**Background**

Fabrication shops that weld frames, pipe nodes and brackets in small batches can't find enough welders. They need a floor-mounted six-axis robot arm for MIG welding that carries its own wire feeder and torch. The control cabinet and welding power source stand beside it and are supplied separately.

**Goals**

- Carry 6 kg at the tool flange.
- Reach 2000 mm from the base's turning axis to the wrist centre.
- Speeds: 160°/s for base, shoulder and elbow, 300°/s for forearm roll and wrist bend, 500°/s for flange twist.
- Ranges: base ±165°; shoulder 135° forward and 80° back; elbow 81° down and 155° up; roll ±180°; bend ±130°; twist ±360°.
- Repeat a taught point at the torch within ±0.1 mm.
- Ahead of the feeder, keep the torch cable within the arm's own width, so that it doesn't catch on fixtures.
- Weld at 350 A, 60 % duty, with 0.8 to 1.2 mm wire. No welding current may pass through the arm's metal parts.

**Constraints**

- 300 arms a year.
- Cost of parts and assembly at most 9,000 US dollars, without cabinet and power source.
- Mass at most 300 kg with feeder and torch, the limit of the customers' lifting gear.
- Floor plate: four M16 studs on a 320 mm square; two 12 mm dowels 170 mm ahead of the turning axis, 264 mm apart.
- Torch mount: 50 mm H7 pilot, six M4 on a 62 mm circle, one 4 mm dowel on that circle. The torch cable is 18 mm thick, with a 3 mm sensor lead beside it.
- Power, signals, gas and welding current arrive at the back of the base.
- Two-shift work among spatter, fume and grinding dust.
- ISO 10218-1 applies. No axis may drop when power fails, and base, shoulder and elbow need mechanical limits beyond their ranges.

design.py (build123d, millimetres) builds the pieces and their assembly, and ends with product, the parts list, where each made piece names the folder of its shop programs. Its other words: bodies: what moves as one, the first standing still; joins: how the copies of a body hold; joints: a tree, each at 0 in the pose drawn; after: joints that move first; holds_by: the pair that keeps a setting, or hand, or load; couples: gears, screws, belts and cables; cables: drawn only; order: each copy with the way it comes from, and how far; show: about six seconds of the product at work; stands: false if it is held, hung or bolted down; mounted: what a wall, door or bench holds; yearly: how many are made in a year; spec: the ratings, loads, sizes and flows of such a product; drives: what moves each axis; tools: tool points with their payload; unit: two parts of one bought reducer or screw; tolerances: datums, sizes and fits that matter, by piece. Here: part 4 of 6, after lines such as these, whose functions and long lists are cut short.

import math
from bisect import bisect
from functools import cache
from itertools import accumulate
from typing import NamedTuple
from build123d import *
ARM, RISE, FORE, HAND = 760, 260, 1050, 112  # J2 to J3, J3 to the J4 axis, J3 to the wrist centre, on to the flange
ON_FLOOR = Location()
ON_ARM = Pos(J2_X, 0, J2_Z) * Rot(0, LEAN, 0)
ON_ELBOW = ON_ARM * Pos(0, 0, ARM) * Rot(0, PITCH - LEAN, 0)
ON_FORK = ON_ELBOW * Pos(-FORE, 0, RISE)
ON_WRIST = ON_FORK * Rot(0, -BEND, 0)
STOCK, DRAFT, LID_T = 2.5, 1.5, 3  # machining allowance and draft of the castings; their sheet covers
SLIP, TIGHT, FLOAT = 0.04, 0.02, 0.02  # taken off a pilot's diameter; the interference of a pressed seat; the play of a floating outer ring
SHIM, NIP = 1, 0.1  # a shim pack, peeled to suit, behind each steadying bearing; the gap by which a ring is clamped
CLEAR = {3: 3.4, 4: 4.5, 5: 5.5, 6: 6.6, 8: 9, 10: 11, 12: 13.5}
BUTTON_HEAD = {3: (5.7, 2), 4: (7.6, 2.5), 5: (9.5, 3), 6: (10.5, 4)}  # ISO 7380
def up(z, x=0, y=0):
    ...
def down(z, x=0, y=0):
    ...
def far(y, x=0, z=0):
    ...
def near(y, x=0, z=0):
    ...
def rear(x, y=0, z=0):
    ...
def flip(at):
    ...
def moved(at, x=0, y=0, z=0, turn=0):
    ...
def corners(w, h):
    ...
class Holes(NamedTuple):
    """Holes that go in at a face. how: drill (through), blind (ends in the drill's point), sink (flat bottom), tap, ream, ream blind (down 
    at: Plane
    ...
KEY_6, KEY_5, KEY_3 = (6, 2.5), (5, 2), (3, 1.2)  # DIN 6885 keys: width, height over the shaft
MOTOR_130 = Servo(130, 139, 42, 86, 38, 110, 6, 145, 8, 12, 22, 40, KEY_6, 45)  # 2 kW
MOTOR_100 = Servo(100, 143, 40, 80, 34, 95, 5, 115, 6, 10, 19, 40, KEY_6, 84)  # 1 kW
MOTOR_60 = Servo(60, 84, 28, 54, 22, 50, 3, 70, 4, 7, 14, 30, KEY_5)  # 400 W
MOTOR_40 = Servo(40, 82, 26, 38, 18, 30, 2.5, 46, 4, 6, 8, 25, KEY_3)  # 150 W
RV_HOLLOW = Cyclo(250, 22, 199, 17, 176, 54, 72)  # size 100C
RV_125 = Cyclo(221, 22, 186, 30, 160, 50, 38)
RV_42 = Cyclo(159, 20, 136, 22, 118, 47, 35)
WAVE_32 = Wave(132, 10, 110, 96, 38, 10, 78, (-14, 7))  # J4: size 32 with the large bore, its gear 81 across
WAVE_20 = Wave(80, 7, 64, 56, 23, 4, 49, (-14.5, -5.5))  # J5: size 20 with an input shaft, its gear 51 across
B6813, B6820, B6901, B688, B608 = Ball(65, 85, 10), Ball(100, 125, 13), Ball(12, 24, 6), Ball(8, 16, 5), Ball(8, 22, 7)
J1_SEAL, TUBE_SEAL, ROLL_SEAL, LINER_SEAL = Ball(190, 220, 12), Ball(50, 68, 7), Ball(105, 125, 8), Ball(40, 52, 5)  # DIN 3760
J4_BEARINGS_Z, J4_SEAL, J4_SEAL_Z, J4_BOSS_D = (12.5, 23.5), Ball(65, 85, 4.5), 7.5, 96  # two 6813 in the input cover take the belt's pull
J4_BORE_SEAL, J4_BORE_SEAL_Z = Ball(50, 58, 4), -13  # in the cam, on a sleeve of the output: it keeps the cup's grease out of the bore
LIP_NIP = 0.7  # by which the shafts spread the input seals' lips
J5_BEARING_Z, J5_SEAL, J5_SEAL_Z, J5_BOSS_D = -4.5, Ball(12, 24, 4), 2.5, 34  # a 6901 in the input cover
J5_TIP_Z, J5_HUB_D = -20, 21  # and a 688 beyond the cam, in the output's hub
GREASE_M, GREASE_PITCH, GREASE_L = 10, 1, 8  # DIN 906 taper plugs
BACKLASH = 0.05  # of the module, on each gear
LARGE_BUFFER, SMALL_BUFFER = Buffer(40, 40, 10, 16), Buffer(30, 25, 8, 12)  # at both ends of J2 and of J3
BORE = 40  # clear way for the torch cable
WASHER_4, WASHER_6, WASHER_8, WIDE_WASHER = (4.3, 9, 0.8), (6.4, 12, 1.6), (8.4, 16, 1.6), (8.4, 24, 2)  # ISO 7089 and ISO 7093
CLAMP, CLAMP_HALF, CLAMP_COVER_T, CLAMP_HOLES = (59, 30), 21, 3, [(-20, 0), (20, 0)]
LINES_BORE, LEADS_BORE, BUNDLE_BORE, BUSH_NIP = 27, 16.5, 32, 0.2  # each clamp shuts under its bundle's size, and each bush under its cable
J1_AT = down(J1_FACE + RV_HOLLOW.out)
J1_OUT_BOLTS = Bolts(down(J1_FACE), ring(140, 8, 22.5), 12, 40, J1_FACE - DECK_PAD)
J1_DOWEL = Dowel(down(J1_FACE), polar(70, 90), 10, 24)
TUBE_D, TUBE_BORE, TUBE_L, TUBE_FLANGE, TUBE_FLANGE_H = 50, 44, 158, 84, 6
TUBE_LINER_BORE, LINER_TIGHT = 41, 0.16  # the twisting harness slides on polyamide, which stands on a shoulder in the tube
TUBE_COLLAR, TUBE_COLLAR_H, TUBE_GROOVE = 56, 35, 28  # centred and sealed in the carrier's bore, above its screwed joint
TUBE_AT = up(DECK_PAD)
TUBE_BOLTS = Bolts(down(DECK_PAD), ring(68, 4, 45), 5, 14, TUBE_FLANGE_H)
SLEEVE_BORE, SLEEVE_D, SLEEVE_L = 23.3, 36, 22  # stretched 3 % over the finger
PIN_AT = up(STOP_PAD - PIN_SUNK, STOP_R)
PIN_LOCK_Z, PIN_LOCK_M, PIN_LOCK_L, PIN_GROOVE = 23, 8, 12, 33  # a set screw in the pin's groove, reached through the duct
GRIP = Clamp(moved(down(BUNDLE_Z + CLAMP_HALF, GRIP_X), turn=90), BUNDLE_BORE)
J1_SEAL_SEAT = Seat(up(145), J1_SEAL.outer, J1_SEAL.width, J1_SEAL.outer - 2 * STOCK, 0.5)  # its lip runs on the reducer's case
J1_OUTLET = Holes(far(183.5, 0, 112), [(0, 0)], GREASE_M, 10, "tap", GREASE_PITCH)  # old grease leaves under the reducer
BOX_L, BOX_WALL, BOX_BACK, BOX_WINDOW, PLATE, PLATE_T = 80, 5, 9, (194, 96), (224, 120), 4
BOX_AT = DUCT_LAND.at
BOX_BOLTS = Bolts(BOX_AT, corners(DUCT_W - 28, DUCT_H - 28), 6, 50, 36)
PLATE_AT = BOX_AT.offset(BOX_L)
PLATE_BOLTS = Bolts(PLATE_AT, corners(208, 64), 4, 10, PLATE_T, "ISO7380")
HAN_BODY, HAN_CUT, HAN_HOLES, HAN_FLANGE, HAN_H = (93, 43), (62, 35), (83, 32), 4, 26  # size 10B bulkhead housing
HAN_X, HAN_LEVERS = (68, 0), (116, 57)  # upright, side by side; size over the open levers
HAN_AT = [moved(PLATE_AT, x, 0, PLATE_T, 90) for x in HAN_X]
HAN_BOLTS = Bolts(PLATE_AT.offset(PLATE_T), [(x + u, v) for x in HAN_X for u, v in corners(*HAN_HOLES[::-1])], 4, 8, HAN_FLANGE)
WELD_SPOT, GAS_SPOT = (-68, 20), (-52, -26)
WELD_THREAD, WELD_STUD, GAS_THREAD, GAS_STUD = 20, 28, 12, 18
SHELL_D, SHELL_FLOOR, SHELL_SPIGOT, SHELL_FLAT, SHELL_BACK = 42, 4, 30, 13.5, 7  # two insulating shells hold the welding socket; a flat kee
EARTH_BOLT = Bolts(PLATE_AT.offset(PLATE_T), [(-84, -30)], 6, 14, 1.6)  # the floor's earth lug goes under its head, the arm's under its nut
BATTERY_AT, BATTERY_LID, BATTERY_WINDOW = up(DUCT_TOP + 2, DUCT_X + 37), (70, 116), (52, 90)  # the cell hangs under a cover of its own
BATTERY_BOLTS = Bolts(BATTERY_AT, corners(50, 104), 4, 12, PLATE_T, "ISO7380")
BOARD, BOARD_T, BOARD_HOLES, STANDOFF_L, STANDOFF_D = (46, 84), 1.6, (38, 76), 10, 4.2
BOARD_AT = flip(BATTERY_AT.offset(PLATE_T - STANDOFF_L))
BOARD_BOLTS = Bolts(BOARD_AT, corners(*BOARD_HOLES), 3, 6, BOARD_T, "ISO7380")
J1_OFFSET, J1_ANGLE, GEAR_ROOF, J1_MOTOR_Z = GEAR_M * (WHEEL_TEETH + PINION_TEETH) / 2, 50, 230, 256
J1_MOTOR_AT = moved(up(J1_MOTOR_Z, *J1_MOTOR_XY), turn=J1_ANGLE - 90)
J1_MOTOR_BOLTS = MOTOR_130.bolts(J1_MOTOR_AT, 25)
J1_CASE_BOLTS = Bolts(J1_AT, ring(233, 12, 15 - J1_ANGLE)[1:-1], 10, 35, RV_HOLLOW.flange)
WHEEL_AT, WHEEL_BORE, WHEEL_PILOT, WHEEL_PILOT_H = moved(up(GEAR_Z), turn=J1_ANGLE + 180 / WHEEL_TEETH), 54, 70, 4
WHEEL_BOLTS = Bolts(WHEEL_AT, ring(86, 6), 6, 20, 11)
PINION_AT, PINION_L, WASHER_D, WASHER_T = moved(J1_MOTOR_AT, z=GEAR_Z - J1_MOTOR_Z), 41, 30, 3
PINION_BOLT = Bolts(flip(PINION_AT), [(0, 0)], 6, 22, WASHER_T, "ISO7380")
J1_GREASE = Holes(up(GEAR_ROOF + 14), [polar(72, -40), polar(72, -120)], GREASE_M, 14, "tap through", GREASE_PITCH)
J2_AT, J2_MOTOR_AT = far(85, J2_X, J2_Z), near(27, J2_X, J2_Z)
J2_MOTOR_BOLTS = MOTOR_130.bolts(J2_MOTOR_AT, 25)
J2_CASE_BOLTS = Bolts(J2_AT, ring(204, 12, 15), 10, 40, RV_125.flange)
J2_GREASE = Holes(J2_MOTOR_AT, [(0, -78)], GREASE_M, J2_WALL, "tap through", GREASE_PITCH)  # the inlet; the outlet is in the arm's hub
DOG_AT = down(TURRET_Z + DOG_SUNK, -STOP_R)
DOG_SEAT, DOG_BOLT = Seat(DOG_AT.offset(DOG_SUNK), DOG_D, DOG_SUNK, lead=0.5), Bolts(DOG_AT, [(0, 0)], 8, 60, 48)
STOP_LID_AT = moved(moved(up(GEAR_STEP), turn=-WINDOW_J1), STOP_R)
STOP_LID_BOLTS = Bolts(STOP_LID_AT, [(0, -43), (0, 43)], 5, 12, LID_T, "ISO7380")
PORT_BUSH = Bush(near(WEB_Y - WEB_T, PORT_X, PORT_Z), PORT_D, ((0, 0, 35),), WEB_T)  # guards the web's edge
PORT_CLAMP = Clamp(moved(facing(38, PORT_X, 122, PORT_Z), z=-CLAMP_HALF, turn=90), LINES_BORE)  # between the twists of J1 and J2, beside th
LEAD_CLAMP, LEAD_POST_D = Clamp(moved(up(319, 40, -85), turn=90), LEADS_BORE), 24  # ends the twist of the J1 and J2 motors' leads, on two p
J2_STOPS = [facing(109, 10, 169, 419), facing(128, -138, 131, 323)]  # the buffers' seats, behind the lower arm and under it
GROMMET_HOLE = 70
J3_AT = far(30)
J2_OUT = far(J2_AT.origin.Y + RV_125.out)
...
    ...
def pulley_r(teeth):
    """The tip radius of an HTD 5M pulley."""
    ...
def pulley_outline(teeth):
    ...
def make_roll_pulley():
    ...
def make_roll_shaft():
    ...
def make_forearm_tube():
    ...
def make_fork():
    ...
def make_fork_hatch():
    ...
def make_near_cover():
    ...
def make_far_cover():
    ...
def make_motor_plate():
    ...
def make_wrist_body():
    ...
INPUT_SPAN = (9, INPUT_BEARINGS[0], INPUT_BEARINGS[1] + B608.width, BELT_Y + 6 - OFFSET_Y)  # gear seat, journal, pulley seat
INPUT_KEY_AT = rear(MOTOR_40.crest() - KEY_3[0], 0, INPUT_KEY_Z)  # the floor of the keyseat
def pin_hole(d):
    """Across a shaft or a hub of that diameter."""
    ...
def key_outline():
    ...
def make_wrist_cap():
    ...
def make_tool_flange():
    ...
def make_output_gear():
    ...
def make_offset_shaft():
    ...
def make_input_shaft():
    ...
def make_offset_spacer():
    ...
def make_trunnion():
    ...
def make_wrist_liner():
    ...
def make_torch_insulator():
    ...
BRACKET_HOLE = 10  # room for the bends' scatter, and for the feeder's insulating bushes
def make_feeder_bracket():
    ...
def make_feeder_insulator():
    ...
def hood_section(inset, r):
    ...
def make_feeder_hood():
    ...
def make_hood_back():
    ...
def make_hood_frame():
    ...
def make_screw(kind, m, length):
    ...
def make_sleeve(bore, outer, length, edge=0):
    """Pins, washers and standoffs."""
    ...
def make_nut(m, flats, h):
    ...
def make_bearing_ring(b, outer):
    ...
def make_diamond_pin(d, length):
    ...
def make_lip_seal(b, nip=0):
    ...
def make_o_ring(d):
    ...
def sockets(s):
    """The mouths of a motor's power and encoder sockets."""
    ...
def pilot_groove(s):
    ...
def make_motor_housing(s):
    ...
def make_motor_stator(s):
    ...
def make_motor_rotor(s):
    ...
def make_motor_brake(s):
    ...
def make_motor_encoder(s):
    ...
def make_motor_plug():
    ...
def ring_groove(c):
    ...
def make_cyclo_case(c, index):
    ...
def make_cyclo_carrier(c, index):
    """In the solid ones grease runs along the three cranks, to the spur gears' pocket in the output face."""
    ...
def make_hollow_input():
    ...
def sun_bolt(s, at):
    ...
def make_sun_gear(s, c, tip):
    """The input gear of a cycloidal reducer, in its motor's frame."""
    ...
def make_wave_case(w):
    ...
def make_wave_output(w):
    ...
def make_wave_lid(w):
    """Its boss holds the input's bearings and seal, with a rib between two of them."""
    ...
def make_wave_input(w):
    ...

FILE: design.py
@cache
def make_twist_case():
    pilot, hub, out = (TWIST_PILOT - SLIP) / 2, TWIST_HUB / 2 + 0.03, TWIST_OUT_D / 2 + 0.03
    return turned([(hub, -TWIST_PILOT_H), (pilot, -TWIST_PILOT_H, 0.5), (pilot, 0), (TWIST_FLANGE / 2, 0), (TWIST_FLANGE / 2, TWIST_FLANGE_T, 0.5), (TWIST_D / 2, TWIST_FLANGE_T), (TWIST_D / 2, TWIST_L, 0.5),
                   (out, TWIST_L), (out, 22.05), (out + 3, 22.05), (out + 3, 13.95), (hub + 4, 13.95), (hub + 4, 3.95), (hub, 3.95)], CAP_BOLTS.on(CAP_AT).clear())


@cache
def make_twist_output():
    r, spigot, top = TWIST_OUT_D / 2, (TWIST_SPIGOT - SLIP) / 2, TWIST_OUT + TWIST_SPIGOT_H
    return turned([(BORE / 2, 14), (r + 3, 14), (r + 3, 22), (r, 22), (r, TWIST_OUT, 0.5), (spigot, TWIST_OUT), (spigot, top, 0.5), (BORE / 2, top, 0.5)], FLANGE_BOLTS.on(CAP_AT).tapped())


@cache
def make_twist_input():
    bolts, r = OUTPUT_BOLTS.on(CAP_AT), (TWIST_HUB - SLIP) / 2
    return turned([(TWIST_BORE / 2, bolts.at.origin.Z), (r, bolts.at.origin.Z, 0.3), (r, 4), (r + 4, 4), (r + 4, 13.9), (TWIST_BORE / 2, 13.9)], bolts.tapped())


J4_PULLEY, WRIST_PULLEY = (J4_MOTOR_TEETH, MOTOR_60, 30), (WRIST_TEETH, MOTOR_40, 20)  # teeth, motor, hub
HUB_SCREW_Z = -9


def hub_thread(s, hub):
    return Holes(rear(hub / 2, 0, HUB_SCREW_Z), [(0, 0)], 3, hub / 2 - s.shaft / 2 + 1, "tap through")


def set_screw(crest, z, m, length):
    """Its tip bears on a key or in a groove."""
    return rear(crest + length, 0, z).location * make_screw("ISO4026", m, length)


@cache
def make_small_pulley(teeth, s, hub):
    """z = 0 in the middle of the belt, the hub below."""
    r, bore = pulley_r(teeth) + 2.5, s.shaft / 2
    with BuildPart() as pulley:
        prism(up(-5), pulley_outline(teeth), 10)
        spin([(0, -12), (hub / 2, -12), (hub / 2, -6), (r, -6), (r, -5), (0, -5)])
        boss(up(5), 2 * r, 1)
        drill(Holes(up(6), [(0, 0)], 2 * bore, 18), hub_thread(s, hub))
        keyway(s, (-12, 6))
    return pulley.part


@cache
def make_belt(teeth, motor_teeth, span):
    wheels = [(0, 0, pulley_r(teeth)), (span, 0, pulley_r(motor_teeth))]
    with BuildPart() as belt:
        prism(up(-BELT_W / 2), band(wheels, 1.8), BELT_W)
        prism(up(-BELT_W / 2), band(wheels, 0.02), BELT_W, mode=Mode.SUBTRACT)
    return belt.part

@cache
def make_bevel_gear(end, start):
    """Module 1, the cones' apex at the origin, the hub toward +z."""
    teeth, mate, bore, hub = BEVEL_TEETH, BEVEL_TEETH, B608.bore / 2, BEVEL_HUB / 2
    angle, cone = math.atan2(teeth, mate), math.hypot(teeth, mate) / 2
    spread, small = teeth / math.cos(angle), 1 - BEVEL_FACE / cone
    heel = Plane((teeth / 2, 0, mate / 2), (math.cos(angle), 0, -math.sin(angle)), (math.sin(angle), 0, math.cos(angle)))
    flank = lambda h, side: (h, side * (spread / 2 + h) * math.sin(tooth_half(spread, spread / 2 + h, 2 * BACKLASH)))
    with BuildSketch() as tooth:
        with BuildLine():
            for side in (-1, 1):
                ThreePointArc(flank(-0.5, side), flank(0.25, side), flank(0.95, side))
            Polyline(flank(-0.5, -1), (-1.7, flank(-0.5, -1)[1] * 1.1), (-1.7, flank(-0.5, 1)[1] * 1.1), flank(-0.5, 1))
            Line(flank(0.95, -1), flank(0.95, 1))
        make_face()
    outline = (heel * tooth.sketch).face().outer_wire()
    one = Solid.make_loft([outline.transform_geometry(Matrix([[k, 0, 0, 0], [0, k, 0, 0], [0, 0, k, 0], [0, 0, 0, 1]])) for k in (0.995, small + 0.005)], ruled=True)
    cone_point = lambda h, k=1: (k * (teeth / 2 + h * math.cos(angle)), k * (mate / 2 - h * math.sin(angle)))
    back, toe = cone_point(-2.4), cone_point(-2, small)
    with BuildPart() as gear:
        spin([(bore, toe[1]), toe, cone_point(-1.3, small), cone_point(-1.3), back, (hub, back[1] + 0.5), (hub, end - 0.5), (RING_FACE / 2, end - 0.5), (RING_FACE / 2, end), (bore, end)])
        with PolarLocations(0, teeth, start):
            add(one)
        drill(pin_hole(BEVEL_HUB))
    return gear.part


@cache
def make_buffer(b):
    return turned([(0, -b.stud), (b.m / 2, -b.stud, 0.8), (b.m / 2, 0), (b.d / 2, 0), (b.d / 2, b.h, 2), (0, b.h)])


@cache
def make_input_key():
    return flat_piece(key_outline(), KEY_3[0])


@cache
def make_grommet():
    r = GROMMET_HOLE / 2
    return turned([(r - 3, -2.5, 1), (r + 4, -2.5, 1), (r + 4, 0), (r, 0), (r, LID_T), (r + 4, LID_T), (r + 4, LID_T + 2.5, 1), (r - 3, LID_T + 2.5, 1)])


@cache
def make_bush(d, bore, length, collar, collar_h=2):
    return turned([(bore / 2, -length), (d / 2, -length, 0.3), (d / 2, 0), (d / 2 + collar, 0), (d / 2 + collar, collar_h), (bore / 2, collar_h)])


@cache
def make_cable_bush(d, ways, length, collar):
    return turned([(0, -length), (d / 2, -length, 0.3), (d / 2, 0), (d / 2 + collar, 0), (d / 2 + collar, 2), (0, 2)], *[Holes(up(2), [(x, y)], size - BUSH_NIP, length + 2) for x, y, size in ways])


def bush(b):
    return b.at.location * make_cable_bush(*b[1:])


@cache
def make_clamp_half(bore):
    with BuildPart() as half:
        prism(Plane.XY, oblong(*CLAMP, 3), CLAMP_HALF)
        drill(Holes(up(CLAMP_HALF), CLAMP_HOLES, CLEAR[6], CLAMP_HALF), Holes(far(CLAMP[1] / 2, 0, CLAMP_HALF), [(0, 0)], bore, CLAMP[1]))
    return half.part


def halves(frame, clamp):
    return [frame * clamp.at.offset(clamp.under).location * at.location * make_clamp_half(clamp.bore) for at in (up(0), down(2 * CLAMP_HALF))]


@cache
def make_clamp_cover():
    return flat_piece(lid_flat(CLAMP, GRIP.bolts(), r=3), CLAMP_COVER_T)


MOUNT_THREADS = Holes(down(0), JUNCTION_BOLTS.spots, JUNCTION_BOLTS.m, 13, "tap")


@cache
def make_junction_block():
    with BuildPart() as junction:
        prism(Plane.XY, oblong(*JUNCTION, 6), JUNCTION_H - 6)
        for y in (-9, 9):
            prism(up(JUNCTION_H - 6, 0, y), oblong(JUNCTION[0] - 4, 15, 3), 6)
        drill(MOUNT_THREADS)
    return junction.part


@cache
def make_base_connector():
    with BuildPart() as connector:
        prism(Plane.XY, oblong(*HAN_BODY, 4), HAN_FLANGE)
        prism(Plane.XY, oblong(73, HAN_BODY[1] - 2, 4), HAN_H)
        prism(down(0), oblong(HAN_CUT[0] - 2, HAN_CUT[1] - 2, 3), 14)
        prism(down(HAN_H), oblong(64, 34, 2), 14, mode=Mode.SUBTRACT)
        with Locations(up(HAN_H - 14)), GridLocations(8, 5, 7, 6):
            Cylinder(0.8, 10, align=(Align.CENTER, Align.CENTER, Align.MIN))
        drill(Holes(up(HAN_FLANGE), corners(*HAN_HOLES), CLEAR[4], HAN_FLANGE))
        end, side = (size / 2 for size in HAN_LEVERS)
        for way in (-1, 1):  # the locking levers, open
            lever = [(18, side - 3), (18, side - 6), (end - 8, side - 6), (end - 8, 6 - side), (18, 6 - side), (18, 3 - side), (end, 3 - side), (end, side - 3)]
            prism(moved(up(12), turn=90 - 90 * way), figure(lever), 10)
            for x in (-24, 24):
                boss((far if way > 0 else near)(19 * way, x, 17), 8, side - 19)
    return connector.part


@cache
def make_bulkhead(m, bore, length):
    """A welding socket or a gas coupling, through the connector plate."""
    return turned([(bore / 2, -length), (m / 2, -length, 1), (m / 2, 0), (m / 2 + 5, 0), (m / 2 + 5, 6, 1), (m / 2 + 1, 6), (m / 2 + 1, 20, 1), (bore / 2, 20)])


@cache
def make_front_shell():
    r, room, top = WELD_THREAD / 2 + 0.1, WELD_THREAD / 2 + 5.2, SHELL_FLOOR + 22
    with BuildPart() as shell:
        spin([(0, 0), (SHELL_D / 2, 0), (SHELL_D / 2 - 2, top, 1), (room, top), (room, SHELL_FLOOR), (0, SHELL_FLOOR)])
        prism(down(0), flatted(SHELL_SPIGOT, SHELL_FLAT), PLATE_T + 3)
        drill(Holes(up(SHELL_FLOOR), [(0, 0)], 2 * r, SHELL_FLOOR + PLATE_T + 3))
    return shell.part


@cache
def make_rear_shell():
    r, recess = WELD_THREAD / 2 + 0.1, SHELL_SPIGOT / 2 + 0.1
    return turned([(r, -SHELL_BACK), (SHELL_D / 2, -SHELL_BACK, 1), (SHELL_D / 2, 0), (recess, 0, 0.5), (recess, -3.5), (r, -3.5)])


SENSOR_THREAD = Holes(up(SENSOR_L), [(0, 0)], HOLDER_THREAD, 20, "sink")


@cache
def make_shock_sensor():
    r = SENSOR_D / 2
    profile = [(INSULATOR_BORE / 2, 0), (r, 0), (r, 40, 0.6), (r - 1, 40), (r - 1, 43), (r, 43, 0.6), (r - 0.5, SENSOR_L, 1.5), (INSULATOR_BORE / 2, SENSOR_L)]
    return turned(profile, SENSOR_THREAD, Holes(up(SENSOR_FLOOR), TOOL_BOLTS.spots, SLEEVE_HOLE, SENSOR_FLOOR), Holes(up(SENSOR_L), TOOL_BOLTS.spots, COLLAR_ROOM, SENSOR_L - SENSOR_FLOOR, "sink"),
                  Holes(down(0), [(0, -TOOL_DOWEL.spot[1])], 4.2, TOOL_DOWEL.length / 2 - INSULATOR_T + 0.3, "sink"))


HOLDER_Z = INSULATOR_T + SENSOR_L
NECK_SEAT, NECK_COLLAR, NUT_THREAD = HOLDER_Z + HOLDER_L + 14, 4, 24
SWIVEL_D, SWIVEL_Z, SWIVEL_STEM, SWIVEL_RACE = 24, 30, 20, (HOLDER_Z + 1, HOLDER_Z + 4)


@cache
def make_torch_holder():
    z = HOLDER_Z
    r, (low, high) = SWIVEL_STEM / 2 + 0.03, SWIVEL_RACE
    return turned([(r, z - 12), (HOLDER_THREAD / 2, z - 12, 1), (HOLDER_THREAD / 2, z), (35.5, z), (35, z + 14, 1), (32.5, z + 14), (31, z + HOLDER_L, 4), (NUT_THREAD / 2, z + HOLDER_L),
                   (NUT_THREAD / 2, NECK_SEAT, 1), (NECK_D / 2, NECK_SEAT), (NECK_D / 2, z + 20), (NECK_BORE / 2, z + 20), (NECK_BORE / 2, z + 6), (r, z + 6),
                   (r, high + 0.05), (r + 2, high + 0.05), (r + 2, low - 0.05), (r, low - 0.05)])


@cache
def make_torch_swivel():
    r, neck, end, (low, high) = SWIVEL_STEM / 2, HOLDER_Z - 12.5, HOLDER_Z + 5.9, SWIVEL_RACE
    return turned([(NECK_BORE / 2, SWIVEL_Z), (SWIVEL_D / 2, SWIVEL_Z), (SWIVEL_D / 2, neck, 0.5), (r, neck), (r, low), (r + 2, low), (r + 2, high), (r, high), (r, end), (NECK_BORE / 2, end)])


@cache
def make_neck_nut():
    z, collar = HOLDER_Z + HOLDER_L, NECK_SEAT + NECK_COLLAR
    return turned([(NECK_D / 2, collar), (NUT_THREAD / 2, collar), (NUT_THREAD / 2, z + 0.5), (19, z + 0.5), (17.5, z + 22), (16, z + 22), (16, z + 27), (19, z + 27, 1), (19, z + NUT_L, 3), (11, z + NUT_L), (9, z + NUT_L + 8), (NECK_D / 2, z + NUT_L + 8)])


@cache
def make_torch_neck():
    start = HOLDER_Z + 20
    tip = Plane(TOOL_AT.location.inverse() * TIP_AT.location)
    with BuildPart() as neck:
        with BuildLine() as path:
            Line((0, 0, start), (0, 0, NECK_STRAIGHT))
            TangentArc((0, 0, NECK_STRAIGHT), tip.offset(-NECK_END).origin, tangent=(0, 0, 1))
            Line(tip.offset(-NECK_END).origin, tip.offset(COLLAR_L).origin)
        with BuildSketch(up(start)):
            Circle(NECK_D / 2)
            Circle(NECK_BORE / 2, mode=Mode.SUBTRACT)
        sweep(path=path.wire())
        spin([(NECK_D / 2 - 1, NECK_SEAT), (10, NECK_SEAT), (10, NECK_SEAT + NECK_COLLAR), (NECK_D / 2 - 1, NECK_SEAT + NECK_COLLAR)])
    return neck.part


@cache
def make_gas_diffuser():
    profile = [(NECK_D / 2, 0), (COLLAR_D / 2, 0, 1), (COLLAR_D / 2, COLLAR_L + 16), (6, COLLAR_L + 16), (6, COLLAR_L + 44), (3, COLLAR_L + 44), (3, COLLAR_L), (NECK_D / 2, COLLAR_L)]
    return turned(profile, Holes(rear(7, 0, COLLAR_L + 26), [(0, 0)], 2.5, 14))


@cache
def make_contact_tip():
    z, end = COLLAR_L + 44, COLLAR_L + NOZZLE_L - 2
    return turned([(0.65, z - 8), (3, z - 8), (3, z), (4, z), (4, end - 8), (2.5, end), (0.65, end)])


@cache
def make_gas_nozzle():
    z, end = COLLAR_L, COLLAR_L + NOZZLE_L
    return turned([(COLLAR_D / 2, z), (NOZZLE_D / 2 + 0.5, z, 0.5), (NOZZLE_D / 2 + 0.5, end - 26), (NOZZLE_MOUTH / 2 + 0.5, end), (NOZZLE_MOUTH / 2 - 1, end), (COLLAR_D / 2, end - 26)])


@cache
def make_feeder_case():
    with BuildPart() as case:
        prism(rear(FEEDER_X[0]), hood_section(HOOD_T + HOOD_PLAY, HOOD_R), FEEDER_X[1] - FEEDER_X[0])
        block(FEEDER_X, (0, HOOD_BACK_AT.origin.Y), (HOOD_Z[0], HINGE_Z - HOOD_PLAY))
        prism(MAT_AT.offset(MAT_T), oblong(MAT[0] - 4, MAT[1] - 4, 8), HOOD_Z[0] - MAT_AT.origin.Z - MAT_T)
        boss(flip(FEED_MOTOR_AT), FEED_MOTOR_PILOT, 11, mode=Mode.SUBTRACT)
        prism(flip(moved(LATCH_AT, 0, -1)), oblong(LATCH_CAM[1] + 4, LATCH_CAM[1] + 2.6, 2), 6, mode=Mode.SUBTRACT)
        drill(FEEDER_BOLTS.tapped(), HOOD_BOLTS.tapped(), HINGE_BOLTS.tapped(), *FITTING_THREADS, FOOT_SEATS)
    return case.part


@cache
def make_hood_foot():
    d, h = HOOD_FOOT
    return turned([(0, 0), (0, -h), (d / 2 - 0.8, -h), (d / 2, 0)])


@cache
def make_feeder_motor():
    return turned([(0, -10), (FEED_MOTOR_PILOT / 2, -10, 0.5), (FEED_MOTOR_PILOT / 2, 0), (36, 0), (36, 24), (33, 24), (33, 36, 4), (0, 36)])


@cache
def make_feeder_fitting(name):
    _, d, length = FITTINGS[name]
    mouth = [(d / 2 - 3, length), (d / 2 - 3, length - 3), (0, length - 3)] if name != "inch" else [(0, length)]
    with BuildPart() as fitting:
        spin([(0, -8), (d / 2 - 1, -8, 0.5), (d / 2 - 1, 0), (d / 2 + 3, 0), (d / 2 + 3, 5, 1), (d / 2 - 1, 5), (d / 2 - 1, 8), (d / 2, 8), (d / 2, length, 1), *mouth])
        if name == "torch":
            wide, thick, high = OUTLET_CLAMP
            prism(near(2 - d / 2, 0, length - 2 - thick / 2), oblong(wide, thick, 2), high - d / 2 - 4)
            boss(near(6 - high, 0, length - 2 - thick / 2), OUTLET_SCREW, 6, edge=1.5)
        if name == "control":
            side, thick, square = SOCKET_FLANGE
            prism(Plane.XY, oblong(side, side, 3), thick)
            for x, y in corners(square, square):
                boss(up(thick, x, y), BUTTON_HEAD[3][0] - 0.7, 1.6, edge=1)
    return fitting.part


@cache
def make_hood_latch():
    with BuildPart() as latch:
        prism(Plane.XY, oblong(*LATCH, 3), 4, 5)
        prism(down(0), oblong(*LATCH_HOLE, 2), HOOD_T + 0.5)
        prism(down(4), oblong(LATCH[0] - 6, LATCH[1] - 10, 2), 1, mode=Mode.SUBTRACT)
        drill(Holes(up(4), [(0, 0)], 6.1, 8))
    return latch.part


@cache
def make_latch_cam():
    with BuildPart() as cam:
        spin([(0, -3), (3, -3), (3, 3.05), (5, 3.05), (5, 4.5), (0, 4.5)])
        prism(up(4.2), oblong(4, 20, 1.5), 6)
        prism(down(-HOOD_T - 0.55), oblong(*LATCH_CAM, LATCH_CAM[0] / 2 - 0.1), 3.4)
    return cam.part


@cache
def make_hinge_leaf(moving):
    """The pin's axis is z; five knuckles, of which the fixed leaf has the odd ones and the pin."""
    way, knuckle = 1 if moving else -1, HINGE_L / 5
    with BuildPart() as leaf:
        block((-HINGE_T, 0), sorted((0, way * HINGE_LEAVES[moving])), (-HINGE_L / 2, HINGE_L / 2))
        boss(up(-HINGE_L / 2), 2 * HINGE_T, HINGE_L)
        for k in range(not moving, 5, 2):
            boss(up(k * knuckle - HINGE_L / 2 - 0.05), 2 * HINGE_T + 2.4, knuckle + 0.1, mode=Mode.SUBTRACT)
        boss(up(-HINGE_L / 2), 2.5 + 0.1 * moving, HINGE_L, mode=Mode.SUBTRACT if moving else Mode.ADD)
        if not moving:
            drill(HINGE_BOLTS.on(HINGE_AT).clear())
    return leaf.part


# ================================================================ Assembly
# Screws have medium thread lock; cap screws are class 12.9, button heads 10.9. Each is tightened for its seat, in N m:
#   head on steel or iron, thread in either or 2 d deep in aluminium:    M3 1.7   M4 4     M5 8   M6 13   M8 32   M10 65   M12 110
#   head on aluminium (motors, castings), or a shorter thread in it:     M3 0.8   M4 2     M5 4   M6 8    M8 20
#   button heads, on sheet covers, plates and washers:                   M3 0.5   M4 1.5   M5 3   M6 5
#   head on plastic, or thread in its inserts:                           M3 0.3   M4 0.6   M5 1
#   on their own washers or covers: harness clamps 3, wrist motor plates 2.5, shock sensor 1.5, feeder 10, bracket and fork 20
# Flat joints of covers, of the three carriers and of the strain wave reducers get liquid gasket.
SCREWS = {  # name: link's frame, body, patterns
    "J1 carrier screw": (ON_FLOOR, "base", J1_OUT_BOLTS), "Cable tube screw": (ON_FLOOR, "base", TUBE_BOLTS), "Grip screw": (ON_FLOOR, "base", GRIP.bolts()),
    "Box screw": (ON_FLOOR, "base", BOX_BOLTS),
    "Plate screw": (ON_FLOOR, "base", PLATE_BOLTS), "Connector screw": (ON_FLOOR, "base", HAN_BOLTS), "Earth screw": (ON_FLOOR, "base", EARTH_BOLT),
    "Battery cover screw": (ON_FLOOR, "base", BATTERY_BOLTS), "Board screw": (ON_FLOOR, "base", BOARD_BOLTS),
    "J1 case screw": (ON_FLOOR, "turret", J1_CASE_BOLTS), "J1 motor screw": (ON_FLOOR, "turret", J1_MOTOR_BOLTS),
    "Turret clamp screw": (ON_FLOOR, "turret", PORT_CLAMP.bolts(), LEAD_CLAMP.bolts()), "Stop cover screw": (ON_FLOOR, "turret", STOP_LID_BOLTS),
    "Stop dog screw": (ON_FLOOR, "turret", DOG_BOLT), "Centre gear screw": (ON_FLOOR, "J1 input", WHEEL_BOLTS), "Pinion screw": (ON_FLOOR, "J1 rotor", PINION_BOLT), "J2 case screw": (ON_FLOOR, "turret", J2_CASE_BOLTS),
    "J2 motor screw": (ON_FLOOR, "turret", J2_MOTOR_BOLTS), "J2 gear screw": (ON_FLOOR, "J2 rotor", sun_bolt(MOTOR_130, J2_MOTOR_AT)),
    "J2 carrier screw": (ON_ARM, "lower arm", J2_OUT_BOLTS), "J3 carrier screw": (ON_ARM, "lower arm", J3_OUT_BOLTS),
    "Arm cover screw": (ON_ARM, "lower arm", LOW_LID_BOLTS, TOP_LID_BOLTS, HATCH_BOLTS), "Clamp screw": (ON_ARM, "lower arm", ARM_CLAMP.bolts()), "Pillar screw": (ON_ARM, "lower arm", PILLAR_BOLTS),
    "Clamp plate screw": (ON_ELBOW, "elbow", CLAMP_PLATE_BOLTS), "Elbow clamp screw": (ON_ELBOW, "elbow", ELBOW_CLAMP.bolts()),
    "J3 case screw": (ON_ELBOW, "elbow", J3_CASE_BOLTS), "J3 motor screw": (ON_ELBOW, "elbow", J3_MOTOR_BOLTS), "J3 gear screw": (ON_ELBOW, "J3 rotor", sun_bolt(MOTOR_100, J3_MOTOR_AT)),
    "J4 case screw": (ON_ELBOW, "elbow", J4_CASE_BOLTS), "J4 motor screw": (ON_ELBOW, "elbow", J4_MOTOR_BOLTS), "J4 output screw": (ON_ELBOW, "forearm", J4_OUT_BOLTS),
    "Roll pulley screw": (ON_ELBOW, "J4 input", J4_PULLEY_BOLTS), "Belt cover screw": (ON_ELBOW, "elbow", CASE_BOLTS), "Guide screw": (ON_ELBOW, "elbow", GUIDE_BOLTS),
    "Junction cover screw": (ON_ELBOW, "elbow", DOOR_BOLTS), "Junction screw": (ON_ELBOW, "elbow", JUNCTION_BOLTS), "Forearm screw": (ON_ELBOW, "forearm", FOREARM_BOLTS),
    "Fork screw": (ON_FORK, "forearm", ROOT_BOLTS), "Motor plate screw": (ON_FORK, "forearm", J5_PLATE_BOLTS, J6_PLATE_BOLTS),
    "Wrist motor screw": (ON_FORK, "forearm", J5_MOTOR_BOLTS, J6_MOTOR_BOLTS), "J5 case screw": (ON_FORK, "forearm", J5_CASE_BOLTS),
    "Side cover screw": (ON_FORK, "forearm", NEAR_COVER_BOLTS, FAR_COVER_BOLTS), "J5 output screw": (ON_WRIST, "wrist", J5_OUT_BOLTS),
    "Trunnion screw": (ON_WRIST, "wrist", TRUNNION_BOLTS), "Cap screw": (ON_WRIST, "wrist", CAP_BOLTS), "Output gear screw": (ON_WRIST, "J6 wave", OUTPUT_BOLTS),
    "Flange screw": (ON_WRIST, "flange", FLANGE_BOLTS), "Fork hatch screw": (ON_FORK, "forearm", BRIDGE_BOLTS),
    "Sensor screw": (ON_WRIST, "flange", TOOL_BOLTS), "Bracket screw": (ON_ELBOW, "elbow", BRACKET_BOLTS, FOOT_BOLTS),
    "Feeder screw": (ON_ELBOW, "elbow", FEEDER_BOLTS), "Hood screw": (ON_ELBOW, "elbow", HOOD_BOLTS), "Hinge screw": (ON_ELBOW, "elbow", HINGE_BOLTS),
}


def screws(name):
    frame, _, *patterns = SCREWS[name]
    return [frame * place * make_screw(b.kind, b.m, b.length) for b in patterns for place in b.places()]


def spots(frame, holes, z=0):
    return [frame * holes.at.location * Pos(x, y, z) for x, y in holes.spots]


def pin(dowel):
    return dowel.place() * make_sleeve(0, dowel.d, dowel.length, 0.1 * dowel.d)


def diamond_pin(dowel):
    """Its lands lie across the radius from the pilot, so that it sets the angle only."""
    return dowel.place() * Rot(0, 0, math.degrees(math.atan2(*dowel.spot[::-1]))) * make_diamond_pin(dowel.d, dowel.length)


J1_MOTOR, J2_MOTOR, J3_MOTOR, J4_MOTOR = J1_MOTOR_AT.location, J2_MOTOR_AT.location, ON_ELBOW * J3_MOTOR_AT.location, ON_ELBOW * J4_MOTOR_AT.location
J5_MOTOR, J6_MOTOR = ON_FORK * flip(J5_PLATE_AT).location, ON_FORK * flip(J6_PLATE_AT).location
J1_GEAR, J2_GEAR, J3_GEAR, J4_GEAR, J5_GEAR = J1_AT.location, J2_AT.location, ON_ELBOW * J3_AT.location, ON_ELBOW * J4_AT.location, ON_FORK * J5_AT.location
J4_DRIVER = J4_MOTOR * down(CASE_FRONT - J4_BELT_X).location
J5_DRIVER, J6_DRIVER = (place * down(PRONG_PAD - BELT_Y).location for place in (J5_MOTOR, J6_MOTOR))
J5_DRIVEN, J6_DRIVEN = ON_FORK * near(-BELT_Y).location, ON_WRIST * far(BELT_Y).location
APEX, OFFSET, TOOL, TIP = (ON_WRIST * at.location for at in (APEX_AT, OFFSET_AT, TOOL_AT, TIP_AT))
SMALL_BEARINGS = [APEX * Pos(0, 0, z) for z in INPUT_BEARINGS] + [OFFSET * Pos(0, 0, z) for z in OFFSET_BEARINGS]
WIDE_BEARINGS = [up(GEAR_ROOF).location, ON_FORK * TRUNNION_BEARING_AT.location]
ROLL_BEARING = ON_ELBOW * ROLL_AT.offset(-ROLL_DEPTH).location
FITTING = {name: ON_ELBOW * at.location for name, (at, _, _) in FITTINGS.items()}
BULKHEADS = [moved(PLATE_AT, *spot, PLATE_T).location for spot in (WELD_SPOT, GAS_SPOT)]
HINGE, HOOD_LATCH, TWIST = ON_ELBOW * HINGE_AT.location, ON_ELBOW * LATCH_AT.location, ON_WRIST * CAP_AT.location
GREASE_PLUGS = [*spots(ON_FLOOR, J1_GREASE), *spots(ON_FLOOR, J2_GREASE), *spots(ON_ELBOW, J3_GREASE), *spots(ON_FLOOR, J1_OUTLET), *[spots(ON_WRIST, port, -2)[0] for port in WRIST_GREASE],
                *[spots(ON_ARM, port, -1)[0] for port in ARM_OUTLETS]]
LINE_CLAMPS = [(ON_FLOOR, PORT_CLAMP), (ON_ARM, ARM_CLAMP), (ON_ELBOW, ELBOW_CLAMP)]
CLAMP_COVERS = [frame * c.at.offset(c.under + 2 * CLAMP_HALF).location for frame, c in ((ON_FLOOR, GRIP), (ON_FLOOR, LEAD_CLAMP), *LINE_CLAMPS)] + [ON_ARM * ARM_CLAMP.at.location]

if __name__ == "__main__":
    assembly = Compound(children=[
        ON_FLOOR * make_base(),  # Base-1
        BOX_AT.location * make_connector_box(),  # Connector box-1
        PLATE_AT.location * make_connector_plate(),  # Connector plate-1
        *[at.location * make_base_connector() for at in HAN_AT],  # Base connector
        BULKHEADS[0] * make_front_shell(),  # Socket front shell-1
        BULKHEADS[0] * Pos(0, 0, -PLATE_T) * make_rear_shell(),  # Socket rear shell-1
        BULKHEADS[0] * Pos(0, 0, SHELL_FLOOR) * make_bulkhead(WELD_THREAD, 13, WELD_STUD),  # Welding socket-1
        BULKHEADS[0] * Pos(0, 0, -PLATE_T - SHELL_BACK - 10) * make_nut(WELD_THREAD, 30, 10),  # Socket nut-1
        BULKHEADS[1] * make_bulkhead(GAS_THREAD, 6, GAS_STUD),  # Gas coupling-1
        BULKHEADS[1] * Pos(0, 0, -PLATE_T - 6) * make_nut(GAS_THREAD, 18, 6),  # Coupling nut-1
        spots(ON_FLOOR, EARTH_BOLT)[0] * make_sleeve(*WASHER_6),  # Earth washer-1
        spots(ON_FLOOR, EARTH_BOLT, -PLATE_T - 5.2)[0] * make_nut(EARTH_BOLT.m, 10, 5.2),  # Earth nut-1
        *[place * make_sleeve(3, STANDOFF_D, STANDOFF_L) for place in spots(ON_FLOOR, BOARD_BOLTS, -STANDOFF_L)],  # Standoff

        BOARD_AT.location * make_battery_board(),  # Battery board-1
        BATTERY_AT.location * make_battery_cover(),  # Battery cover-1
        TUBE_AT.location * make_cable_tube(),  # Cable tube-1
        TUBE_AT.location * make_sleeve(TUBE_LINER_BORE, TUBE_BORE + LINER_TIGHT, TUBE_L, 0.5),  # Tube liner-1
        TUBE_AT.offset(TUBE_GROOVE).location * make_o_ring(TUBE_COLLAR),  # Tube O-ring-1
        *halves(ON_FLOOR, GRIP),  # Harness grip
        *halves(ON_FLOOR, LEAD_CLAMP),  # Lead clamp
        *[half for frame, clamp in LINE_CLAMPS for half in halves(frame, clamp)],  # Harness clamp
        *[place * make_clamp_cover() for place in CLAMP_COVERS],  # Clamp cover
        PIN_AT.location * make_stop_pin(),  # Stop pin-1
        PIN_AT.location * set_screw(PIN_GROOVE / 2, PIN_LOCK_Z, PIN_LOCK_M, PIN_LOCK_L),  # Stop pin screw-1
        PIN_AT.offset(PIN_L - 1 - SLEEVE_L).location * make_sleeve(SLEEVE_BORE, SLEEVE_D, SLEEVE_L, 1),  # Stop sleeve-1
        *[at.location * make_buffer(LARGE_BUFFER) for at in J2_STOPS],  # Stop buffer
        *[ON_ELBOW * at.location * make_buffer(SMALL_BUFFER) for at in J3_STOPS],  # Elbow buffer
        J1_SEAL_SEAT.at.offset(-J1_SEAL.width).location * make_lip_seal(J1_SEAL),  # J1 seal-1
        J1_GEAR * make_cyclo_carrier(RV_HOLLOW, 0),  # J1 reducer carrier-1
        J1_GEAR * make_cyclo_case(RV_HOLLOW, 0),  # J1 reducer case-1
        J1_GEAR * make_hollow_input(),  # J1 reducer input-1
        J1_GEAR * Pos(0, 0, ring_groove(RV_HOLLOW)) * make_o_ring(RV_HOLLOW.pilot),  # J1 O-ring-1
        *[diamond_pin(J1_DOWEL), ON_ARM * diamond_pin(J2_DOWEL)],  # Large dowel
        ON_FLOOR * make_turret(),  # Turret-1
        DOG_AT.location * make_stop_dog(),  # Stop dog-1
        STOP_LID_AT.location * make_stop_cover(),  # Stop cover-1
        bush(PORT_BUSH),  # Turret bush-1
        WHEEL_AT.location * make_centre_gear(),  # Centre gear-1
        *[place * make_bearing_ring(B6813, False) for place in WIDE_BEARINGS],  # Wide bearing inner
        *[place * make_bearing_ring(B6813, True) for place in WIDE_BEARINGS],  # Wide bearing outer
        *[place * Pos(0, 0, z) * make_sleeve(78, B6813.outer - 0.2, SHIM) for place, z in zip(WIDE_BEARINGS, (B6813.width, -SHIM))],  # Wide shim
        up(J1_MOTOR_Z - TUBE_SEAL.width).location * make_lip_seal(TUBE_SEAL),  # Tube seal-1
        PINION_AT.location * make_j1_pinion(),  # J1 pinion-1
        PINION_AT.offset(-WASHER_T).location * make_pinion_washer(),  # Pinion washer-1
        *[place * make_motor_housing(MOTOR_130) for place in (J1_MOTOR, J2_MOTOR)],  # Main motor housing
        *[place * make_motor_stator(MOTOR_130) for place in (J1_MOTOR, J2_MOTOR)],  # Main motor stator
        *[place * make_motor_rotor(MOTOR_130) for place in (J1_MOTOR, J2_MOTOR)],  # Main motor rotor
        *[place * make_motor_brake(MOTOR_130) for place in (J1_MOTOR, J2_MOTOR)],  # Main motor brake
        *[place * make_motor_encoder(MOTOR_130) for place in (J1_MOTOR, J2_MOTOR)],  # Main motor encoder
        *[place * Pos(0, 0, pilot_groove(MOTOR_130)) * make_o_ring(MOTOR_130.pilot) for place in (J1_MOTOR, J2_MOTOR)],  # Main motor O-ring
        *[place * at.location * make_motor_plug() for place, s in ((J1_MOTOR, MOTOR_130), (J2_MOTOR, MOTOR_130), (J3_MOTOR, MOTOR_100)) for at in sockets(s)],  # Motor plug
        *[place * make_screw("ISO4026", GREASE_M, GREASE_L) for place in GREASE_PLUGS],  # Grease plug
        J2_GEAR * make_cyclo_case(RV_125, 1),  # J2 reducer case-1
        ON_ARM * J2_OUT.offset(-RV_125.out).location * make_cyclo_carrier(RV_125, 1),  # J2 reducer carrier-1
        J2_MOTOR * make_sun_gear(MOTOR_130, RV_125, 92),  # J2 input gear-1
        J2_GEAR * Pos(0, 0, ring_groove(RV_125)) * make_o_ring(RV_125.pilot),  # J2 O-ring-1
        ON_ARM * make_lower_arm(),  # Lower arm-1
        ON_ARM * LOW_LID_BOLTS.at.location * make_shoulder_cover(),  # Shoulder cover-1
        ON_ARM * TOP_LID_BOLTS.at.location * make_elbow_cover(),  # Elbow cover-1
        *[ON_ARM * bolts.at.location * make_grommet() for bolts in (LOW_LID_BOLTS, TOP_LID_BOLTS)],  # Grommet
        ON_ARM * HATCH_AT.location * make_arm_hatch(),  # Arm hatch-1
        *[place * make_nut(PILLAR_BOLTS.m, PILLAR_FLATS, PILLAR_L) for place in spots(ON_ARM, PILLAR_BOLTS, -PILLAR_L)],  # Clamp pillar
        *[place * make_screw("ISO4026", vents.d, GREASE_L) for vents in ARM_VENTS for place in spots(ON_ARM, vents)],  # Vent plug
        ON_ARM * J3_OUT.offset(-RV_42.out).location * make_cyclo_carrier(RV_42, 2),  # J3 reducer carrier-1
        ON_ARM * diamond_pin(J3_DOWEL),  # J3 dowel-1
        J3_GEAR * make_cyclo_case(RV_42, 2),  # J3 reducer case-1
        J3_MOTOR * make_sun_gear(MOTOR_100, RV_42, 86),  # J3 input gear-1
        J3_GEAR * Pos(0, 0, ring_groove(RV_42)) * make_o_ring(RV_42.pilot),  # J3 O-ring-1
        ON_ELBOW * make_elbow_housing(),  # Elbow housing-1
        J3_MOTOR * make_motor_housing(MOTOR_100),  # J3 motor housing-1
        J3_MOTOR * make_motor_stator(MOTOR_100),  # J3 motor stator-1
        J3_MOTOR * make_motor_rotor(MOTOR_100),  # J3 motor rotor-1
        J3_MOTOR * make_motor_brake(MOTOR_100),  # J3 motor brake-1
        J3_MOTOR * make_motor_encoder(MOTOR_100),  # J3 motor encoder-1
        J3_MOTOR * Pos(0, 0, pilot_groove(MOTOR_100)) * make_o_ring(MOTOR_100.pilot),  # J3 motor O-ring-1
        J4_MOTOR * make_motor_housing(MOTOR_60),  # J4 motor housing-1
        J4_MOTOR * make_motor_stator(MOTOR_60),  # J4 motor stator-1
        J4_MOTOR * make_motor_rotor(MOTOR_60),  # J4 motor rotor-1
        J4_MOTOR * make_motor_brake(MOTOR_60),  # J4 motor brake-1
        J4_MOTOR * make_motor_encoder(MOTOR_60),  # J4 motor encoder-1
        ON_ELBOW * NUT_PLATE_AT.location * make_nut_plate(),  # Nut plate-1
        J4_DRIVER * make_small_pulley(*J4_PULLEY),  # J4 motor pulley-1
        ON_ELBOW * moved(rear(J4_BELT_X, 0, RISE), turn=180).location * make_belt(J4_TEETH, J4_MOTOR_TEETH, J4_SPAN),  # J4 belt-1
        ON_ELBOW * J4_PULLEY_AT.location * make_roll_pulley(),  # Roll pulley-1
        J4_GEAR * make_wave_case(WAVE_32),  # J4 reducer case-1
        J4_GEAR * make_wave_output(WAVE_32),  # J4 reducer output-1
        J4_GEAR * make_wave_input(WAVE_32),  # J4 wave generator-1
        J4_GEAR * make_wave_lid(WAVE_32),  # J4 reducer cover-1
        *[J4_GEAR * Pos(0, 0, z) * make_bearing_ring(B6813, False) for z in J4_BEARINGS_Z],  # J4 input bearing inner
        *[J4_GEAR * Pos(0, 0, z) * make_bearing_ring(B6813, True) for z in J4_BEARINGS_Z],  # J4 input bearing outer
        J4_GEAR * Pos(0, 0, J4_SEAL_Z) * make_lip_seal(J4_SEAL, LIP_NIP),  # J4 input seal-1
        J4_GEAR * Pos(0, 0, J4_BORE_SEAL_Z) * make_lip_seal(J4_BORE_SEAL, LIP_NIP),  # J4 bore seal-1
        ON_ELBOW * CASE_AT.location * make_belt_cover(),  # Belt cover-1
        ON_ELBOW * GUIDE_AT.location * make_guide_tube(),  # Guide tube-1
        ON_ELBOW * DOOR_AT.location * make_junction_cover(),  # Junction cover-1
        ON_ELBOW * flip(DOOR_AT).location * make_junction_block(),  # Junction block-1
        ON_ELBOW * bush(NECK_BUSH),  # Neck bush-1
        ON_ELBOW * bush(LEAD_BUSH),  # Lead bush-1
        ON_ELBOW * bush(LOOP_BUSH),  # Loop bush-1
        ON_ELBOW * CLAMP_PLATE_AT.location * make_clamp_plate(),  # Clamp plate-1
        ROLL_BEARING * Pos(0, 0, -SHIM) * make_sleeve(116, B6820.outer - 0.2, SHIM),  # Roll shim-1
        ROLL_BEARING * make_bearing_ring(B6820, False),  # Roll bearing inner-1
        ROLL_BEARING * make_bearing_ring(B6820, True),  # Roll bearing outer-1
        ON_ELBOW * ROLL_AT.offset(-ROLL_SEAL.width - 1).location * make_lip_seal(ROLL_SEAL),  # Roll seal-1
        ON_ELBOW * SHAFT_AT.location * make_roll_shaft(),  # Roll shaft-1
        ON_ELBOW * SHAFT_AT.location * bush(SHAFT_BUSH),  # Shaft bush-1
        ON_FORK * bush(ROOT_BUSH),  # Root bush-1
        ON_ELBOW * FOREARM_AT.location * make_forearm_tube(),  # Forearm tube-1
        *[ON_ELBOW * pin(FOREARM_DOWEL), ON_FORK * pin(ROOT_DOWEL)],  # Forearm dowel
        ON_FORK * make_fork(),  # Fork-1
        *[place * make_sleeve(*WASHER_8) for place in spots(ON_FORK, ROOT_BOLTS, ROOT_T)],  # Fork washer
        ON_FORK * BRIDGE_AT.location * make_fork_hatch(),  # Fork hatch-1
        ON_FORK * NEAR_COVER_BOLTS.at.location * make_near_cover(),  # Near cover-1
        ON_FORK * FAR_COVER_BOLTS.at.location * make_far_cover(),  # Far cover-1
        *[ON_FORK * at.location * make_motor_plate() for at in (J5_PLATE_AT, J6_PLATE_AT)],  # Motor plate
        *[place * make_sleeve(*WASHER_4) for bolts in (J5_PLATE_BOLTS, J6_PLATE_BOLTS) for place in spots(ON_FORK, bolts, MOTOR_PLATE_T)],  # Motor plate washer
        *[place * make_motor_housing(MOTOR_40) for place in (J5_MOTOR, J6_MOTOR)],  # Wrist motor housing
        *[place * make_motor_stator(MOTOR_40) for place in (J5_MOTOR, J6_MOTOR)],  # Wrist motor stator
        *[place * make_motor_rotor(MOTOR_40) for place in (J5_MOTOR, J6_MOTOR)],  # Wrist motor rotor
        *[place * make_motor_brake(MOTOR_40) for place in (J5_MOTOR, J6_MOTOR)],  # Wrist motor brake
        *[place * make_motor_encoder(MOTOR_40) for place in (J5_MOTOR, J6_MOTOR)],  # Wrist motor encoder
        *[place * make_small_pulley(*WRIST_PULLEY) for place in (J5_DRIVER, J5_DRIVEN)],  # J5 pulley
        J5_DRIVEN * Rot(0, 0, BELT_ANGLE) * make_belt(WRIST_TEETH, WRIST_TEETH, J5_SPAN),  # J5 belt-1
        J5_GEAR * make_wave_case(WAVE_20),  # J5 reducer case-1
        ON_WRIST * J5_AT.location * make_wave_output(WAVE_20),  # J5 reducer output-1
        J5_GEAR * make_wave_input(WAVE_20),  # J5 wave generator-1
        J5_GEAR * make_wave_lid(WAVE_20),  # J5 reducer cover-1
        J5_GEAR * Pos(0, 0, J5_BEARING_Z) * make_bearing_ring(B6901, False),  # J5 input bearing inner-1
        J5_GEAR * Pos(0, 0, J5_BEARING_Z) * make_bearing_ring(B6901, True),  # J5 input bearing outer-1
        J5_GEAR * Pos(0, 0, J5_TIP_Z) * make_bearing_ring(B688, False),  # J5 tip bearing inner-1
        J5_GEAR * Pos(0, 0, J5_TIP_Z) * make_bearing_ring(B688, True),  # J5 tip bearing outer-1
        J5_GEAR * Pos(0, 0, J5_SEAL_Z) * make_lip_seal(J5_SEAL, LIP_NIP),  # J5 input seal-1
        J6_DRIVER * make_small_pulley(*WRIST_PULLEY),  # J6 motor pulley-1
        ON_FORK * moved(far(BELT_Y), turn=-BELT_ANGLE).location * make_belt(WRIST_TEETH, WRIST_TEETH, J6_SPAN),  # J6 belt-1
        J6_DRIVEN * make_small_pulley(*WRIST_PULLEY),  # Twist pulley-1
        J6_DRIVEN * set_screw(MOTOR_40.crest(), HUB_SCREW_Z, 3, 4),  # Twist pulley screw-1
        APEX * INPUT_KEY_AT.location * make_input_key(),  # Input key-1
        APEX * Pos(0, 0, INPUT_SPAN[2]) * make_sleeve(*INPUT_RING),  # Input ring-1
        APEX * Pos(0, 0, INPUT_BEARINGS[0] + B608.width) * make_sleeve(*INPUT_COLLAR),  # Input collar-1
        OFFSET * Pos(0, 0, OFFSET_BEARINGS[0] + B608.width) * make_sleeve(*OFFSET_COLLAR),  # Offset collar-1
        *[place * set_screw(s.crest(), HUB_SCREW_Z, 3, 4) for place, s in ((J4_DRIVER, MOTOR_60), (J5_DRIVER, MOTOR_40), (J5_DRIVEN, MOTOR_40), (J6_DRIVER, MOTOR_40))],  # Hub screw
        ON_WRIST * make_wrist_body(),  # Wrist body-1
        ON_WRIST * TRUNNION_AT.location * make_trunnion(),  # Trunnion-1
        APEX * make_input_shaft(),  # Input shaft-1
        APEX * make_bevel_gear(INPUT_BEARINGS[0], 180 / BEVEL_TEETH),  # Bevel pinion-1
        OFFSET * make_bevel_gear(OFFSET_BEARINGS[0], 0),  # Bevel wheel-1
        *[place * rear(-BEVEL_HUB / 2, 0, BEVEL_PIN_Z).location * make_sleeve(BEVEL_PIN_BORE, BEVEL_PIN, BEVEL_HUB, 0.3) for place in (APEX, OFFSET)],  # Bevel pin
        OFFSET * make_offset_shaft(),  # Offset shaft-1
        OFFSET * Pos(0, 0, OFFSET_BEARINGS[0] + B608.width) * make_offset_spacer(),  # Offset spacer-1
        OFFSET * set_screw(LOCK_GROOVE / 2, LOCK_Z, LOCK_M, LOCK_L),  # Spacer screw-1
        *[place * make_bearing_ring(B608, False) for place in SMALL_BEARINGS],  # Small bearing inner
        *[place * make_bearing_ring(B608, True) for place in SMALL_BEARINGS],  # Small bearing outer
        ON_WRIST * CAP_AT.location * make_wrist_cap(),  # Wrist cap-1
        TWIST * make_twist_case(),  # J6 reducer case-1
        TWIST * make_twist_output(),  # J6 reducer output-1
        TWIST * make_twist_input(),  # J6 wave generator-1
        ON_WRIST * flip(LINER_SEAT.at).location * make_lip_seal(LINER_SEAL),  # Liner seal-1
        ON_WRIST * OUTPUT_AT.location * make_output_gear(),  # Output gear-1
        ON_WRIST * FLANGE_AT.location * make_tool_flange(),  # Tool flange-1
        ON_WRIST * pin(TOOL_DOWEL._replace(d=TOOL_DOWEL.d + 0.01)),  # Tool dowel-1
        ON_WRIST * LINER_AT.location * make_wrist_liner(),  # Wrist liner-1
        ON_WRIST * LINER_AT.offset(LINER_GROOVE).location * make_o_ring(BORE),  # Liner O-ring-1
        TOOL * make_torch_insulator(),  # Torch insulator-1
        ON_WRIST * SENSOR_AT.location * make_shock_sensor(),  # Shock sensor-1
        *[place * make_bush(*TOOL_BUSH) for place in spots(ON_WRIST, TOOL_BOLTS, INSULATOR_T + SENSOR_FLOOR)],  # Sensor bush
        *[place * make_sleeve(*WASHER_4) for place in spots(ON_WRIST, TOOL_BOLTS, TOOL_BOLTS.grip - WASHER_4[2])],  # Sensor washer
        TOOL * make_torch_swivel(),  # Torch swivel-1
        TOOL * make_torch_holder(),  # Torch holder-1
        TOOL * make_neck_nut(),  # Neck nut-1
        TOOL * make_torch_neck(),  # Torch neck-1
        TIP * make_gas_diffuser(),  # Gas diffuser-1
        TIP * make_contact_tip(),  # Contact tip-1
        TIP * make_gas_nozzle(),  # Gas nozzle-1
        ON_ELBOW * make_feeder_bracket(),  # Feeder bracket-1
        ON_ELBOW * MAT_AT.location * make_feeder_insulator(),  # Feeder insulator-1
        *[place * make_sleeve(*WASHER_8) for bolts in (BRACKET_BOLTS, FOOT_BOLTS) for place in spots(ON_ELBOW, bolts, BRACKET_T)],  # Bracket washer
        *[place * make_bush(BRACKET_HOLE - 0.4, 8.2, BRACKET_T - 0.2, (BUSH_COLLAR[0] - BRACKET_HOLE) / 2, BUSH_COLLAR[1]) for place in spots(ON_ELBOW, FEEDER_BOLTS, MAT_T + BRACKET_T)],  # Insulating bush
        *[place * make_sleeve(*WIDE_WASHER) for place in spots(ON_ELBOW, FEEDER_BOLTS, FEEDER_BOLTS.grip - WIDE_WASHER[2])],  # Feeder washer
        ON_ELBOW * make_feeder_case(),  # Feeder case-1
        ON_ELBOW * FEED_MOTOR_AT.location * make_feeder_motor(),  # Feeder motor-1
        FITTING["torch"] * make_feeder_fitting("torch"),  # Torch outlet-1
        *[FITTING[name] * make_feeder_fitting("current") for name in ("sensor", "current")],  # Feeder terminal
        FITTING["control"] * make_feeder_fitting("control"),  # Feeder socket-1
        FITTING["gas"] * make_feeder_fitting("gas"),  # Gas inlet-1
        FITTING["wire"] * make_feeder_fitting("wire"),  # Wire inlet-1
        *[FITTING[name] * make_feeder_fitting("gas") for name in ("air", "water")],  # Spare inlet
        FITTING["inch"] * make_feeder_fitting("inch"),  # Inch button-1
        ON_ELBOW * make_feeder_hood(),  # Feeder hood-1
        *[place * Rot(180, 0, 0) * make_hood_foot() for place in spots(ON_ELBOW, FOOT_SEATS, -FOOT_SEATS.depth)],  # Hood foot
        *[ON_ELBOW * rear(x).location * make_hood_frame() for x in (HOOD_X[0] - HOOD_T, HOOD_X[1])],  # Hood frame
        ON_ELBOW * HOOD_BACK_AT.location * make_hood_back(),  # Hood back-1
        HINGE * make_hinge_leaf(False),  # Fixed hinge leaf-1
        HINGE * make_hinge_leaf(True),  # Moving hinge leaf-1
        HOOD_LATCH * make_hood_latch(),  # Hood latch-1
        HOOD_LATCH * make_latch_cam(),  # Latch cam-1
        *screws("J1 carrier screw"),  # J1 carrier screw
        *screws("Cable tube screw"),  # Cable tube screw
        *screws("Grip screw"),  # Grip screw
        *screws("Box screw"),  # Box screw
        *screws("Plate screw"),  # Plate screw
        *screws("Connector screw"),  # Connector screw
        *screws("Earth screw"),  # Earth screw
        *screws("Board screw"),  # Board screw
        *screws("J1 case screw"),  # J1 case screw
        *screws("Stop dog screw"),  # Stop dog screw
        *screws("J1 motor screw"),  # J1 motor screw
        *screws("Centre gear screw"),  # Centre gear screw
        *screws("Pinion screw"),  # Pinion screw
        *screws("J2 case screw"),  # J2 case screw
        *screws("J2 motor screw"),  # J2 motor screw
        *screws("J2 gear screw"),  # J2 gear screw
        *screws("J2 carrier screw"),  # J2 carrier screw
        *screws("J3 carrier screw"),  # J3 carrier screw
        *screws("Arm cover screw"),  # Arm cover screw
        *screws("Clamp screw"),  # Clamp screw
        *screws("Pillar screw"),  # Pillar screw
        *screws("Turret clamp screw"),  # Turret clamp screw
        *screws("Elbow clamp screw"),  # Elbow clamp screw
        *screws("Clamp plate screw"),  # Clamp plate screw
        *screws("Stop cover screw"),  # Stop cover screw
        *screws("J3 case screw"),  # J3 case screw
        *screws("J3 motor screw"),  # J3 motor screw
        *screws("J3 gear screw"),  # J3 gear screw
        *screws("J4 case screw"),  # J4 case screw
        *screws("J4 motor screw"),  # J4 motor screw
        *screws("J4 output screw"),  # J4 output screw
        *screws("Roll pulley screw"),  # Roll pulley screw
        *screws("Belt cover screw"),  # Belt cover screw
        *screws("Guide screw"),  # Guide screw
        *screws("Junction cover screw"),  # Junction cover screw
        *screws("Junction screw"),  # Junction screw
        *screws("Forearm screw"),  # Forearm screw
        *screws("Fork screw"),  # Fork screw
        *screws("Motor plate screw"),  # Motor plate screw
        *screws("Wrist motor screw"),  # Wrist motor screw
        *screws("J5 case screw"),  # J5 case screw
        *screws("Side cover screw"),  # Side cover screw
        *screws("J5 output screw"),  # J5 output screw
        *screws("Trunnion screw"),  # Trunnion screw
        *screws("Cap screw"),  # Cap screw
        *screws("Output gear screw"),  # Output gear screw
        *screws("Sensor screw"),  # Sensor screw
        *screws("Bracket screw"),  # Bracket screw
        *screws("Feeder screw"),  # Feeder screw
        *screws("Hood screw"),  # Hood screw
        *screws("Hinge screw"),  # Hinge screw
        *screws("Flange screw"),  # Flange screw
        *screws("Fork hatch screw"),  # Fork hatch screw
        *screws("Battery cover screw"),  # Battery cover screw
    ])


# ================================================================ Product
BLUE, BLACK, STEEL = "#1f6fc6 paint", "#1c1c1e paint", "steel"
IRON, CAST_ALU = "ductile iron", "aluminium A356"
